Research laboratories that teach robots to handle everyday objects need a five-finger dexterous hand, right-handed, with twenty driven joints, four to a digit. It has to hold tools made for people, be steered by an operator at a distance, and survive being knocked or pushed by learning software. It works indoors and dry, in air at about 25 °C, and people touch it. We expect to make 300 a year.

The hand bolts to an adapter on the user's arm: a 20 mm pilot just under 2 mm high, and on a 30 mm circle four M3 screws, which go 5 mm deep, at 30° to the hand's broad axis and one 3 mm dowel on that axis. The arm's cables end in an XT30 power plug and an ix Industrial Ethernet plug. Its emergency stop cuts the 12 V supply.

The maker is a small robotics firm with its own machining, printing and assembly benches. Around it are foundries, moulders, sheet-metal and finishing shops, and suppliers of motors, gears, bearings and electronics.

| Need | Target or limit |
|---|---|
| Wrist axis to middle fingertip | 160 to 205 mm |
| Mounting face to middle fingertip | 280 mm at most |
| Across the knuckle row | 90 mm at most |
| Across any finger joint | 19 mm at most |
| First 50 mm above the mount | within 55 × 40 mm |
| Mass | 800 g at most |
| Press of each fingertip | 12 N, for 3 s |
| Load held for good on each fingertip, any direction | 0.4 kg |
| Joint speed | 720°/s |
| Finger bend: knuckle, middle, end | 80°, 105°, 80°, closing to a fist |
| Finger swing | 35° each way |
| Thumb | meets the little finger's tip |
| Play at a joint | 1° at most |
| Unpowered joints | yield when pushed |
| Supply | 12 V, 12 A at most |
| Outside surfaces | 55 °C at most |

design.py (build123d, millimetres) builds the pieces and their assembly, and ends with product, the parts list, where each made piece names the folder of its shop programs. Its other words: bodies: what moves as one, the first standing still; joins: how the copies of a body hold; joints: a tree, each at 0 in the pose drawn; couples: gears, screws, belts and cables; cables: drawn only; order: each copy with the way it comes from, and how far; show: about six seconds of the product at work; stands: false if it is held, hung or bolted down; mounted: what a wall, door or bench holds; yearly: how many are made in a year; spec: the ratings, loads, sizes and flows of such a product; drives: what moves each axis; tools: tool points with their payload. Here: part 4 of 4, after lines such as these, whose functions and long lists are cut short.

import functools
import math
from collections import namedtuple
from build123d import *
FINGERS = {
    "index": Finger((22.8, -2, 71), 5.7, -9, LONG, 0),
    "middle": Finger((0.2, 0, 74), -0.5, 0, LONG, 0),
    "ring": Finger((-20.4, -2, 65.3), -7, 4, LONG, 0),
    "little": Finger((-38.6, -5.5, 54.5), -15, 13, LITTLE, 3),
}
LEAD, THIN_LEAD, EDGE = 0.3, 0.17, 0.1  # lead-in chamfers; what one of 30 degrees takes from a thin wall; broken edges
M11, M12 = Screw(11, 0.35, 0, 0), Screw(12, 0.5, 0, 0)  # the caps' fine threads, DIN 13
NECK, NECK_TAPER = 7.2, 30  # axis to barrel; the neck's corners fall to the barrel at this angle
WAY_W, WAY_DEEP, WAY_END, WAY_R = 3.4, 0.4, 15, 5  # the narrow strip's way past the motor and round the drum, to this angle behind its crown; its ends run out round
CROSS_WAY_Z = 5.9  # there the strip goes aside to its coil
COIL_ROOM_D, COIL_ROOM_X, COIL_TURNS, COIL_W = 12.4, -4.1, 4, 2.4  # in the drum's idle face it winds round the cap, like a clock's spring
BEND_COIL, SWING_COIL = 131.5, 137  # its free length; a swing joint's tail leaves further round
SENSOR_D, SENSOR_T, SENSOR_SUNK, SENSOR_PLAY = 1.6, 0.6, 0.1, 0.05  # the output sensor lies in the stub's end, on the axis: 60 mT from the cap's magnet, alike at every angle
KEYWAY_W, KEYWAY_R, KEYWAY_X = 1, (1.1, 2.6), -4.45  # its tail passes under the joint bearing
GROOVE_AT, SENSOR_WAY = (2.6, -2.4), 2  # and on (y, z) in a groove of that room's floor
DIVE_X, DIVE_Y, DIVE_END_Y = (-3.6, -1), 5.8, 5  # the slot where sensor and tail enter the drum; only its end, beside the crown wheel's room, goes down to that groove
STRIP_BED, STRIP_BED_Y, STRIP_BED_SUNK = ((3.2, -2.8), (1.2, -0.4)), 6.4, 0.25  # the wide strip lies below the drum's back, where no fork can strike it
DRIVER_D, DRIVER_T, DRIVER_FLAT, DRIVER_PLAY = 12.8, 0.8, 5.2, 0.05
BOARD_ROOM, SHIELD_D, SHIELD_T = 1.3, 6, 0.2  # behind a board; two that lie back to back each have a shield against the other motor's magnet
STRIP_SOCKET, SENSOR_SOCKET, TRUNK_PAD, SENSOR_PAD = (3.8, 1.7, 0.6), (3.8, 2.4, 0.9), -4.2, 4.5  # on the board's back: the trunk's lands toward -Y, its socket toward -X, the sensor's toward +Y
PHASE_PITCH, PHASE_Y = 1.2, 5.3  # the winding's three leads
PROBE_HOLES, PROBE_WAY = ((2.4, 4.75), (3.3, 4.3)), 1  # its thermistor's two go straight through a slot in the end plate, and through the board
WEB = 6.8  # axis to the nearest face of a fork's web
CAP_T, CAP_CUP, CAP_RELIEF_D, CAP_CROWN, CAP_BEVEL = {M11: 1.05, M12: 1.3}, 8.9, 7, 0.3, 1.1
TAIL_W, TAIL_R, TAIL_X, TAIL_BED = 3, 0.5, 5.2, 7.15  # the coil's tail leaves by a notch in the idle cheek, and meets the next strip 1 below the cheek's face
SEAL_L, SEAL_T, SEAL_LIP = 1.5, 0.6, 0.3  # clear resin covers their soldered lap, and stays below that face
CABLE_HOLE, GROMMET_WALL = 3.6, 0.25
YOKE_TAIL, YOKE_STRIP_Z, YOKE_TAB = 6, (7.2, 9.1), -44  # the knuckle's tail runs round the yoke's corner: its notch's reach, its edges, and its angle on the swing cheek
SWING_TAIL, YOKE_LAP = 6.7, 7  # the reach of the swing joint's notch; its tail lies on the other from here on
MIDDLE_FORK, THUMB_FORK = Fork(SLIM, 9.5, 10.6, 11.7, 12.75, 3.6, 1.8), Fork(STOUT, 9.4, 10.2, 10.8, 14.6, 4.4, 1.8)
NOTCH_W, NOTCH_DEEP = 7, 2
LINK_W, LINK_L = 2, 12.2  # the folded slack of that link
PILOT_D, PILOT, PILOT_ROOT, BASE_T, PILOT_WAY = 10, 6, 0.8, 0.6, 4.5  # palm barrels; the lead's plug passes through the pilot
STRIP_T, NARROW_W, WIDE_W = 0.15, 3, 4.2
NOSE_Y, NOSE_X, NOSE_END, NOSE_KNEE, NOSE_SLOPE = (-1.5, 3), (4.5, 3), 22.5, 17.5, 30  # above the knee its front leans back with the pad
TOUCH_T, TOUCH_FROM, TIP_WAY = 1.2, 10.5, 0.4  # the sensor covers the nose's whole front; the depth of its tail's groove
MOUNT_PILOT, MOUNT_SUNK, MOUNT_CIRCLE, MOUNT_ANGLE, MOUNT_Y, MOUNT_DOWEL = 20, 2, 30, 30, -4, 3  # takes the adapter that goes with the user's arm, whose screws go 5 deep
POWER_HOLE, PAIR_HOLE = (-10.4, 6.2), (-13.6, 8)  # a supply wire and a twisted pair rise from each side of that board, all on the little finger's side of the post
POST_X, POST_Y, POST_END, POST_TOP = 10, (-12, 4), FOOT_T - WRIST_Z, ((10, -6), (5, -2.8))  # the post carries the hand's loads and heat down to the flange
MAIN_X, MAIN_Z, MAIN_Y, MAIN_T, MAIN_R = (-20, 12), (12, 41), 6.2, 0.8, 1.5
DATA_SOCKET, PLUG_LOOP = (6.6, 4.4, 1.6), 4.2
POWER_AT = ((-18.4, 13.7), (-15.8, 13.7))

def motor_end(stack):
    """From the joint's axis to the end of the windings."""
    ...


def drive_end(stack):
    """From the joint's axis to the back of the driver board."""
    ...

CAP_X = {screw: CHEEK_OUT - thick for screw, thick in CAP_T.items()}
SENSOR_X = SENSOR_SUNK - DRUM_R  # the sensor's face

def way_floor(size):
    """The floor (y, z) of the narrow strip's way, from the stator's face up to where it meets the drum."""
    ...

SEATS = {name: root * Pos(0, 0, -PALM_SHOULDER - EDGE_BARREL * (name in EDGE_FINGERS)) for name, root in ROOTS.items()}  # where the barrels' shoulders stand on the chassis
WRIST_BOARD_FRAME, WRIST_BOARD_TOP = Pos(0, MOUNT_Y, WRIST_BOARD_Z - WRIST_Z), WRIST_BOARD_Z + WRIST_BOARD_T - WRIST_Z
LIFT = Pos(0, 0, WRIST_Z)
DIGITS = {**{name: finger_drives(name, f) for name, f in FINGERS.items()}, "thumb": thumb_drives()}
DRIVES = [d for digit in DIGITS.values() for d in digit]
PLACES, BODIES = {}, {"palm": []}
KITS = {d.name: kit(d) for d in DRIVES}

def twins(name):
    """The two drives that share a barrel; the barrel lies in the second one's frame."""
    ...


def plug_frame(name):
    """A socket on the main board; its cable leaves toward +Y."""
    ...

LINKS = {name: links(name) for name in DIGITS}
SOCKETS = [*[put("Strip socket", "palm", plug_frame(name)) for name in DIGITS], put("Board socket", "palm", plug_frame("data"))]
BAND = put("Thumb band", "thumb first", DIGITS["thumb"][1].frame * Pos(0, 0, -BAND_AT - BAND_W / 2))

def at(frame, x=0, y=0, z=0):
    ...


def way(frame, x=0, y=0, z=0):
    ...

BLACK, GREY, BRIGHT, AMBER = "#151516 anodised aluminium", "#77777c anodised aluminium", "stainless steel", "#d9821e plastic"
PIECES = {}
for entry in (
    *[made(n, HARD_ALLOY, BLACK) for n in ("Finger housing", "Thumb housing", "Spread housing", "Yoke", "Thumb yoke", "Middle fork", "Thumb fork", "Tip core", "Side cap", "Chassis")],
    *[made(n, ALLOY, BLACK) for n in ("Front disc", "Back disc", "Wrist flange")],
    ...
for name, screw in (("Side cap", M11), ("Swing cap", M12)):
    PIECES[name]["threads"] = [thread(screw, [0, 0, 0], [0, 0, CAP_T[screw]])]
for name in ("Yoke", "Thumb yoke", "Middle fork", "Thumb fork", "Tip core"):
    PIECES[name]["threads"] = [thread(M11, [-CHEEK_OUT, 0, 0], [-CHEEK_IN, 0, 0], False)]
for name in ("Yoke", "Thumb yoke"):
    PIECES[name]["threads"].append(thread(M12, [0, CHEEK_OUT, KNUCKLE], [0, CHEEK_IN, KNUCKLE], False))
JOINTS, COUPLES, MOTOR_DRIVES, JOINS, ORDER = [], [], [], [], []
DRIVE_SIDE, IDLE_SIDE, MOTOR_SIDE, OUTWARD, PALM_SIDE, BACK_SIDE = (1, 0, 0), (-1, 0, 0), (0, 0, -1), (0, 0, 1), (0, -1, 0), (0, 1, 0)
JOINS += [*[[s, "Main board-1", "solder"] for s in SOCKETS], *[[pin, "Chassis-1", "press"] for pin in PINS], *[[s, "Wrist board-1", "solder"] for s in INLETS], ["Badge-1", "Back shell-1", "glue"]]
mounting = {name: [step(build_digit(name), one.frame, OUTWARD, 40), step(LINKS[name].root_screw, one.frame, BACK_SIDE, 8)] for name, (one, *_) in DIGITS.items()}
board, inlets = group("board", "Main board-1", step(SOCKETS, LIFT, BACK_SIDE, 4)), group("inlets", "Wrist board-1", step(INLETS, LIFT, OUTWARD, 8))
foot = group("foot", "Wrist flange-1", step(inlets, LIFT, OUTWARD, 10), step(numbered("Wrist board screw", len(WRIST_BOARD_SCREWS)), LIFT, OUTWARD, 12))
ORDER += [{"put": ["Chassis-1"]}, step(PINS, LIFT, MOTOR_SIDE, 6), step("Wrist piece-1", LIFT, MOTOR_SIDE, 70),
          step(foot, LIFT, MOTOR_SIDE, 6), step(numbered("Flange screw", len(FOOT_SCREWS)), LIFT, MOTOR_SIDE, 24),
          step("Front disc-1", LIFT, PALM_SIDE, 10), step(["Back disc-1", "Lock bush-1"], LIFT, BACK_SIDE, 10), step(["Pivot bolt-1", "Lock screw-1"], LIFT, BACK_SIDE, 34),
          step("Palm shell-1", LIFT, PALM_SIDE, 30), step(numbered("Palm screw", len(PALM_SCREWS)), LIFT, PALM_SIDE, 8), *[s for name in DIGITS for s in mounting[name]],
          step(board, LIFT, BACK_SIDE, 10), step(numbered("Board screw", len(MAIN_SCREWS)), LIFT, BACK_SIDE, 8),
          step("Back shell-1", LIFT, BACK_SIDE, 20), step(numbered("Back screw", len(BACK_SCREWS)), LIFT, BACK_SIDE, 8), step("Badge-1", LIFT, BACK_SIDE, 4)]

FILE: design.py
# Supply: 12 V from the host, whose emergency stop cuts it, enters at the wrist socket; two wires of 1 mm2 carry it from the wrist board to the main board,
#   through a 15 A fuse and a switch that the controller opens on a fault, past a clamp for surges. Each digit has a 4 A fuse.
#   From there 12 V and its return each have a 5 A power contact in every socket, and a copper layer of their own in lead, strips, coils and link, which bear the fuse's current.
#   The controller reads the rail through a divider. Above 13.2 V it has the drivers spend braking energy in the windings, as current that makes no torque.
#   The drivers measure their currents, and the controller holds a digit to 3 A and the hand to 12 A: a press of 12 N takes 1.9 A, the payload 0.25 A.
# 3.3 V: a step-down converter on the main board (0.3 A) feeds controller, Ethernet and bus; each driver board has one of its own (30 mA).
# Data: 100 Mbit/s Ethernet from the data socket, through the wrist board's chokes, 1500 V transformers and clamp diodes, and by two twisted pairs to the main board;
#   the socket's shield ends on the flange. A serial bus runs from board to board with each digit's supply.
# Motors: each has a driver board of 5 A peak behind it; a phase takes 2 A at most in the short motors and 3.1 A in the others, and is read up to 5.6 A. No brakes.
# Sensors: the rotor's angle is read on that board, the joint's angle through the wide strip; the fingertip's sensor hangs on the bus's end.
# Heat: with the payload on all five tips the motors make 12 W and the boards 3.5 W, which leave by the skin (about 43 C) and through the chassis's post into the arm.
#   Each driver reads the thermistor in its winding. From 55 C it cuts the current back, which keeps the barrels under 51 C and ends a press of 12 N after about 4 s; at 80 C it switches off.
# Slack: each coil winds and unwinds by 250 degrees between radii of 4.5 and 6.1, and is still slack at its joint's metal stops; it strains its copper by 0.1 % over the widest range.
# The tails are lap-soldered below the cheeks' faces and sealed: in the yoke's groove, in the forks' notches and in the fingertip's. The sensors' tails don't move, and are bonded in their grooves.
FLEX, LITZ, POWER_WIRE, DATA_WIRE = STRIP_T, 0.4, 1.8, 0.9
AHEAD, BACK, ASIDE, HITHER = (0, 0, 1), (0, 0, -1), (0, 1, 0), (0, -1, 0)
LEAD_WAYS = {"ring": [((-20.8, 5.2, 33.7), BACK)], "index": [((9.5, 5.2, 40.2), (0.5, 0, -1)), ((13.5, 5.2, 35.2), (1, 0, -0.5))]}  # two leads pass under the main board, round their bosses


def via(body, frame, point, direction):
    return [body, at(frame, *point), way(frame, *direction)]


def backward(points):
    return [[body, point, [-v for v in direction]] for body, point, direction in points[::-1]]


def cable(d, finish, *through):
    return {"d": d, "finish": finish, "through": list(through)}


def drive_cables(d):
    """The trunk from the board's back past the stator to the narrow strip, three phases, the thermistor's leads, and the joint sensor's tail."""
    on = functools.partial(via, d.carrier, d.frame)
    back, channel, turns = -drive_end(d.stack), WAY_DEEP - d.size.bore / 2 - FLEX, -motor_end(d.stack)
    board, (y, z), groove, out = back + DRIVER_T, GROOVE_AT, COIL_ROOM_X + SENSOR_T / 2, (0, *GROOVE_AT)
    keyway = lambda x, r, direction: on((x, *[v * r / math.hypot(y, z) for v in GROOVE_AT]), direction)
    trunk = [on((0, TRUNK_PAD, back - FLEX / 2), HITHER), on((0, -DRIVER_FLAT, back - FLEX / 2), HITHER), on((0, -DRIVER_FLAT - 4 * FLEX, back + 3.5 * FLEX), AHEAD)]
    tail = [keyway(SENSOR_X + SENSOR_T / 2, SENSOR_D / 2, out), keyway(SENSOR_X + SENSOR_T + FLEX * 2, 1.4, DRIVE_SIDE), keyway(KEYWAY_X - 4.5 * FLEX, 1.4, DRIVE_SIDE),
            keyway(KEYWAY_X - FLEX, 1.95, out), keyway(KEYWAY_X - FLEX, 2.3, out), on((groove, y + 0.2, z), ASIDE)]
    return [cable(FLEX, AMBER, *trunk, on((0, channel, turns), AHEAD), on((0, channel, -NECK - NOTCH_DEEP), AHEAD)),
            *[cable(LITZ, "copper", on((x, PHASE_Y, turns), BACK), on((x, PHASE_Y, board), BACK)) for x in (-PHASE_PITCH, 0, PHASE_PITCH)],
            *[cable(FLEX, "copper", on((x, y, turns), BACK), on((x, y, board), BACK)) for x, y in PROBE_HOLES],
            cable(FLEX, AMBER, *tail, on((groove, DIVE_Y - 0.2, z), ASIDE), on((groove + 0.6, DIVE_Y + 0.4, z), DRIVE_SIDE), on((DIVE_X[1] - 0.4, STRIP_BED_Y, z), (1, 0.4, 0)))]


def coil(d, *end):
    """From the drum's crown aside into the coil's room, inward in quarter turns, along the cap's cup, and under the cap to the cheek's notch. end: its last points, as (x, radius)."""
    x, inner, count = COIL_ROOM_X - 0.1 - COIL_W / 2, CAP_CUP / 2 + 2 * FLEX, 4 * COIL_TURNS
    bent, (notch, cap, length) = (d.frame.inverse() * d.eye).orientation.X, (YOKE_TAB, CAP_X[M12], SWING_COIL) if d.swing else (0, CAP_X[M11], BEND_COIL)
    wound = 360 * COIL_TURNS - notch - bent
    outer = 2 * length / math.radians(wound) - inner
    on, out = functools.partial(via, d.carrier, d.frame), functools.partial(via, d.fork, d.eye * Rot(notch, 0, 0))
    turns = [via(d.carrier if 2 * k < count else d.fork, d.frame * Rot(-wound * (k + 0.25) / (count + 0.5), 0, 0), (x, 0, outer + (inner - outer) * k / count), ASIDE)
             for k in range(count + 1)]
    return [on((-NARROW_W / 2, 0, way_floor(d.size)[0] + FLEX), IDLE_SIDE), on((COIL_ROOM_X, 0, CROSS_WAY_Z + FLEX), IDLE_SIDE), *turns,
            out((0.55 - cap, 0, inner), IDLE_SIDE), out((FLEX / 2 - cap, 0, inner + 0.5), AHEAD), *[out((x, 0, r), AHEAD) for x, r in end]]


def digit_cables(name):
    one, two, three, four = DIGITS[name]
    fork, beyond_fork = (THUMB_FORK, two) if name == "thumb" else (MIDDLE_FORK, four)
    behind = lambda d, x, depth: via(d.carrier, d.frame, (x, 0, FLEX / 2 - drive_end(d.stack) - depth), IDLE_SIDE)
    plug = lambda d: behind(d, TRUNK_PAD + STRIP_SOCKET[1] / 2, STRIP_SOCKET[2])
    seat, socket = functools.partial(via, "palm", LIFT * SEATS[name]), functools.partial(via, "palm", plug_frame(name))
    web, tip = functools.partial(via, three.fork, three.eye), functools.partial(via, four.fork, four.eye)
    groove, under, over = WEB + TIP_WAY - FLEX, FLEX / 2 - TAIL_BED, -TAIL_BED - FLEX / 2
    past_boss = [via("palm", LIFT, *point) for point in LEAD_WAYS.get(name, ())]
    lead = [socket((0, 0, STRIP_SOCKET[2] + FLEX / 2), ASIDE), socket((0, PLUG_LOOP - 1.4, STRIP_SOCKET[2] + FLEX / 2), ASIDE), socket((0, PLUG_LOOP, -MAIN_T), BACK), *past_boss,
            seat((0, 2.4, -PILOT - 1.6), HITHER), seat((0, 0.6, 0.5 - PILOT), AHEAD), seat((0, 0, -0.5), AHEAD), behind(one, -1.6, STRIP_SOCKET[2]), plug(one)]
    notch_lap = ((under, YOKE_TAIL), (under, YOKE_TAIL + SEAL_L - 2 * SEAL_LIP))
    yoke_lap = ((FLEX / 2 - CAP_X[M12], M12.d / 2 - 2 * EDGE), (over - FLEX, YOKE_LAP - EDGE), (over - FLEX, YOKE_LAP + SEAL_L - SEAL_LIP))
    runs = [lead, coil(one, (over, YOKE_TAIL)), coil(two, *yoke_lap), coil(three, *notch_lap), coil(four, *notch_lap), *[[behind(d, -0.7 * LINK_W, SHIELD_T + 2 * FLEX), plug(d)] for d in twins(name)],
            [web((-CABLE_HOLE / 2, 0, fork.web - FLEX), DRIVE_SIDE), web((0, 0, fork.web + 1), AHEAD), behind(beyond_fork, -1.2, STRIP_SOCKET[2]), plug(beyond_fork)],
            [tip((-TAIL_W / 2, 0, groove), DRIVE_SIDE), tip((0, -1, groove), HITHER), tip((0, NOSE_Y[0] - TOUCH_T / 2, groove + 0.8), AHEAD), tip((0, NOSE_Y[0] - TOUCH_T / 2, TOUCH_FROM), AHEAD)]]
    return [cable(FLEX, AMBER, *run) for run in runs]


def wrist_cables():
    """From the wrist board up beside the post to the main board: two supply wires, and two twisted pairs that share a plug."""
    on = functools.partial(via, "palm", LIFT)
    rising = lambda hole, way, x, y: [on((hole[0], MOUNT_Y + way * hole[1], WRIST_BOARD_TOP), AHEAD), on((x, MOUNT_Y + way * y, POST_END), AHEAD)]
    power = [cable(POWER_WIRE, finish, *rising(POWER_HOLE, way, -12, POWER_HOLE[1]), on((-13, MOUNT_Y + 2.5 * way, -26), AHEAD), on((x - 0.5, 1.6, -3), AHEAD),
                   on((x - 1, 1.1, 7), AHEAD), on((x, MAIN_Y, z), ASIDE)) for (x, z), way, finish in zip(POWER_AT, (-1, 1), ("red rubber", "black rubber"))]
    pairs = [cable(DATA_WIRE, finish, *rising(PAIR_HOLE, way, -14.3, 6.4), on((-17.5, MOUNT_Y + way, -26), AHEAD), on((-19.8, -5 + 0.6 * way, -11), (-0.4, 0.2, 1)), on((-22, 1 + 0.6 * way, -3), AHEAD),
                   on((-22.4, 1.5 + 0.6 * way, 4), AHEAD), on((-19.5, 6.6, 9.9 + 0.5 * way), (1, 0.5, 0.3)), on((-11.5, 7.8, 9.7 + 0.5 * way), DRIVE_SIDE),
                   via("palm", plug_frame("data"), (-1.2 * way, DATA_SOCKET[1] / 2, DATA_SOCKET[2] / 2), HITHER)) for way, finish in ((-1, "blue rubber"), (1, "white rubber"))]
    return power + pairs


CABLES = [*wrist_cables(), *[c for name in DIGITS for c in digit_cables(name)], *[c for d in DRIVES for c in drive_cables(d)]]


DIGIT_AMPS = 3
TIP_FORCE, TOUCH_POINT = 12, (0, -3.8, 20)
PAYLOAD = 0.4


def pose(thumb=(0, 0, 0, 0), **fingers):
    """A move of all twenty axes."""
    return {d.name: v for name, digit in DIGITS.items() for d, v in zip(digit, thumb if name == "thumb" else fingers.get(name, (0, 0, 0, 0)))}


SHOW = [
    (pose(thumb=(-30, 12, -15, -10), index=(0, 18, 0, 0), middle=(0, 5, 0, 0), ring=(0, -7, 0, 0), little=(0, -22, 0, 0)), 0.7),  # spread
    (pose(thumb=(42, 10, -2, 7), index=(50, 0, 48, 26)), 0.9),  # pinch
    (pose(thumb=(30, 22, 0, 0)), 0.6),
    (pose(thumb=(44, 39, 20, 14), little=(63, 2, 39, 22), ring=(20, 0, 15, 10)), 0.8),  # the thumb opposes the little finger
    (pose(thumb=(0, 15, 0, 0)), 0.6),
    (pose(thumb=(10, -20, 5, 20), **{name: (60, swing, 68, 35) for name, swing in zip(FINGERS, (14, 1, -11, -28))}), 1.2),  # grasp
    (pose(), 1.2),
]

product = {
    "name": "Five-finger dexterous hand",
    "yearly": 300,
    "pieces": PIECES,
    "bodies": BODIES,
    "joins": JOINS,
    "joints": JOINTS,
    "couples": COUPLES,
    "drives": MOTOR_DRIVES,
    "tools": [{"on": LINKS[name].pad, "at": at(digit[3].eye, *TOUCH_POINT), "payload_kg": PAYLOAD} for name, digit in DIGITS.items()],
    "cables": CABLES,
    "order": ORDER,
    "show": [{"move": move, "seconds": seconds} for move, seconds in SHOW],
    "spec": {"grams": 680,
             "volts": 12, "watts": 144, "mates": [["Wrist flange-1", f"PCD {MOUNT_CIRCLE}"]],
             "loads": [{"on": LINKS[name].pad, "newtons": TIP_FORCE, "way": way(digit[3].eye, *BACK_SIDE), "at": at(digit[3].eye, *TOUCH_POINT)} for name, digit in DIGITS.items()]},
    "stands": False,
    "mounted": ["Wrist flange-1"],
}
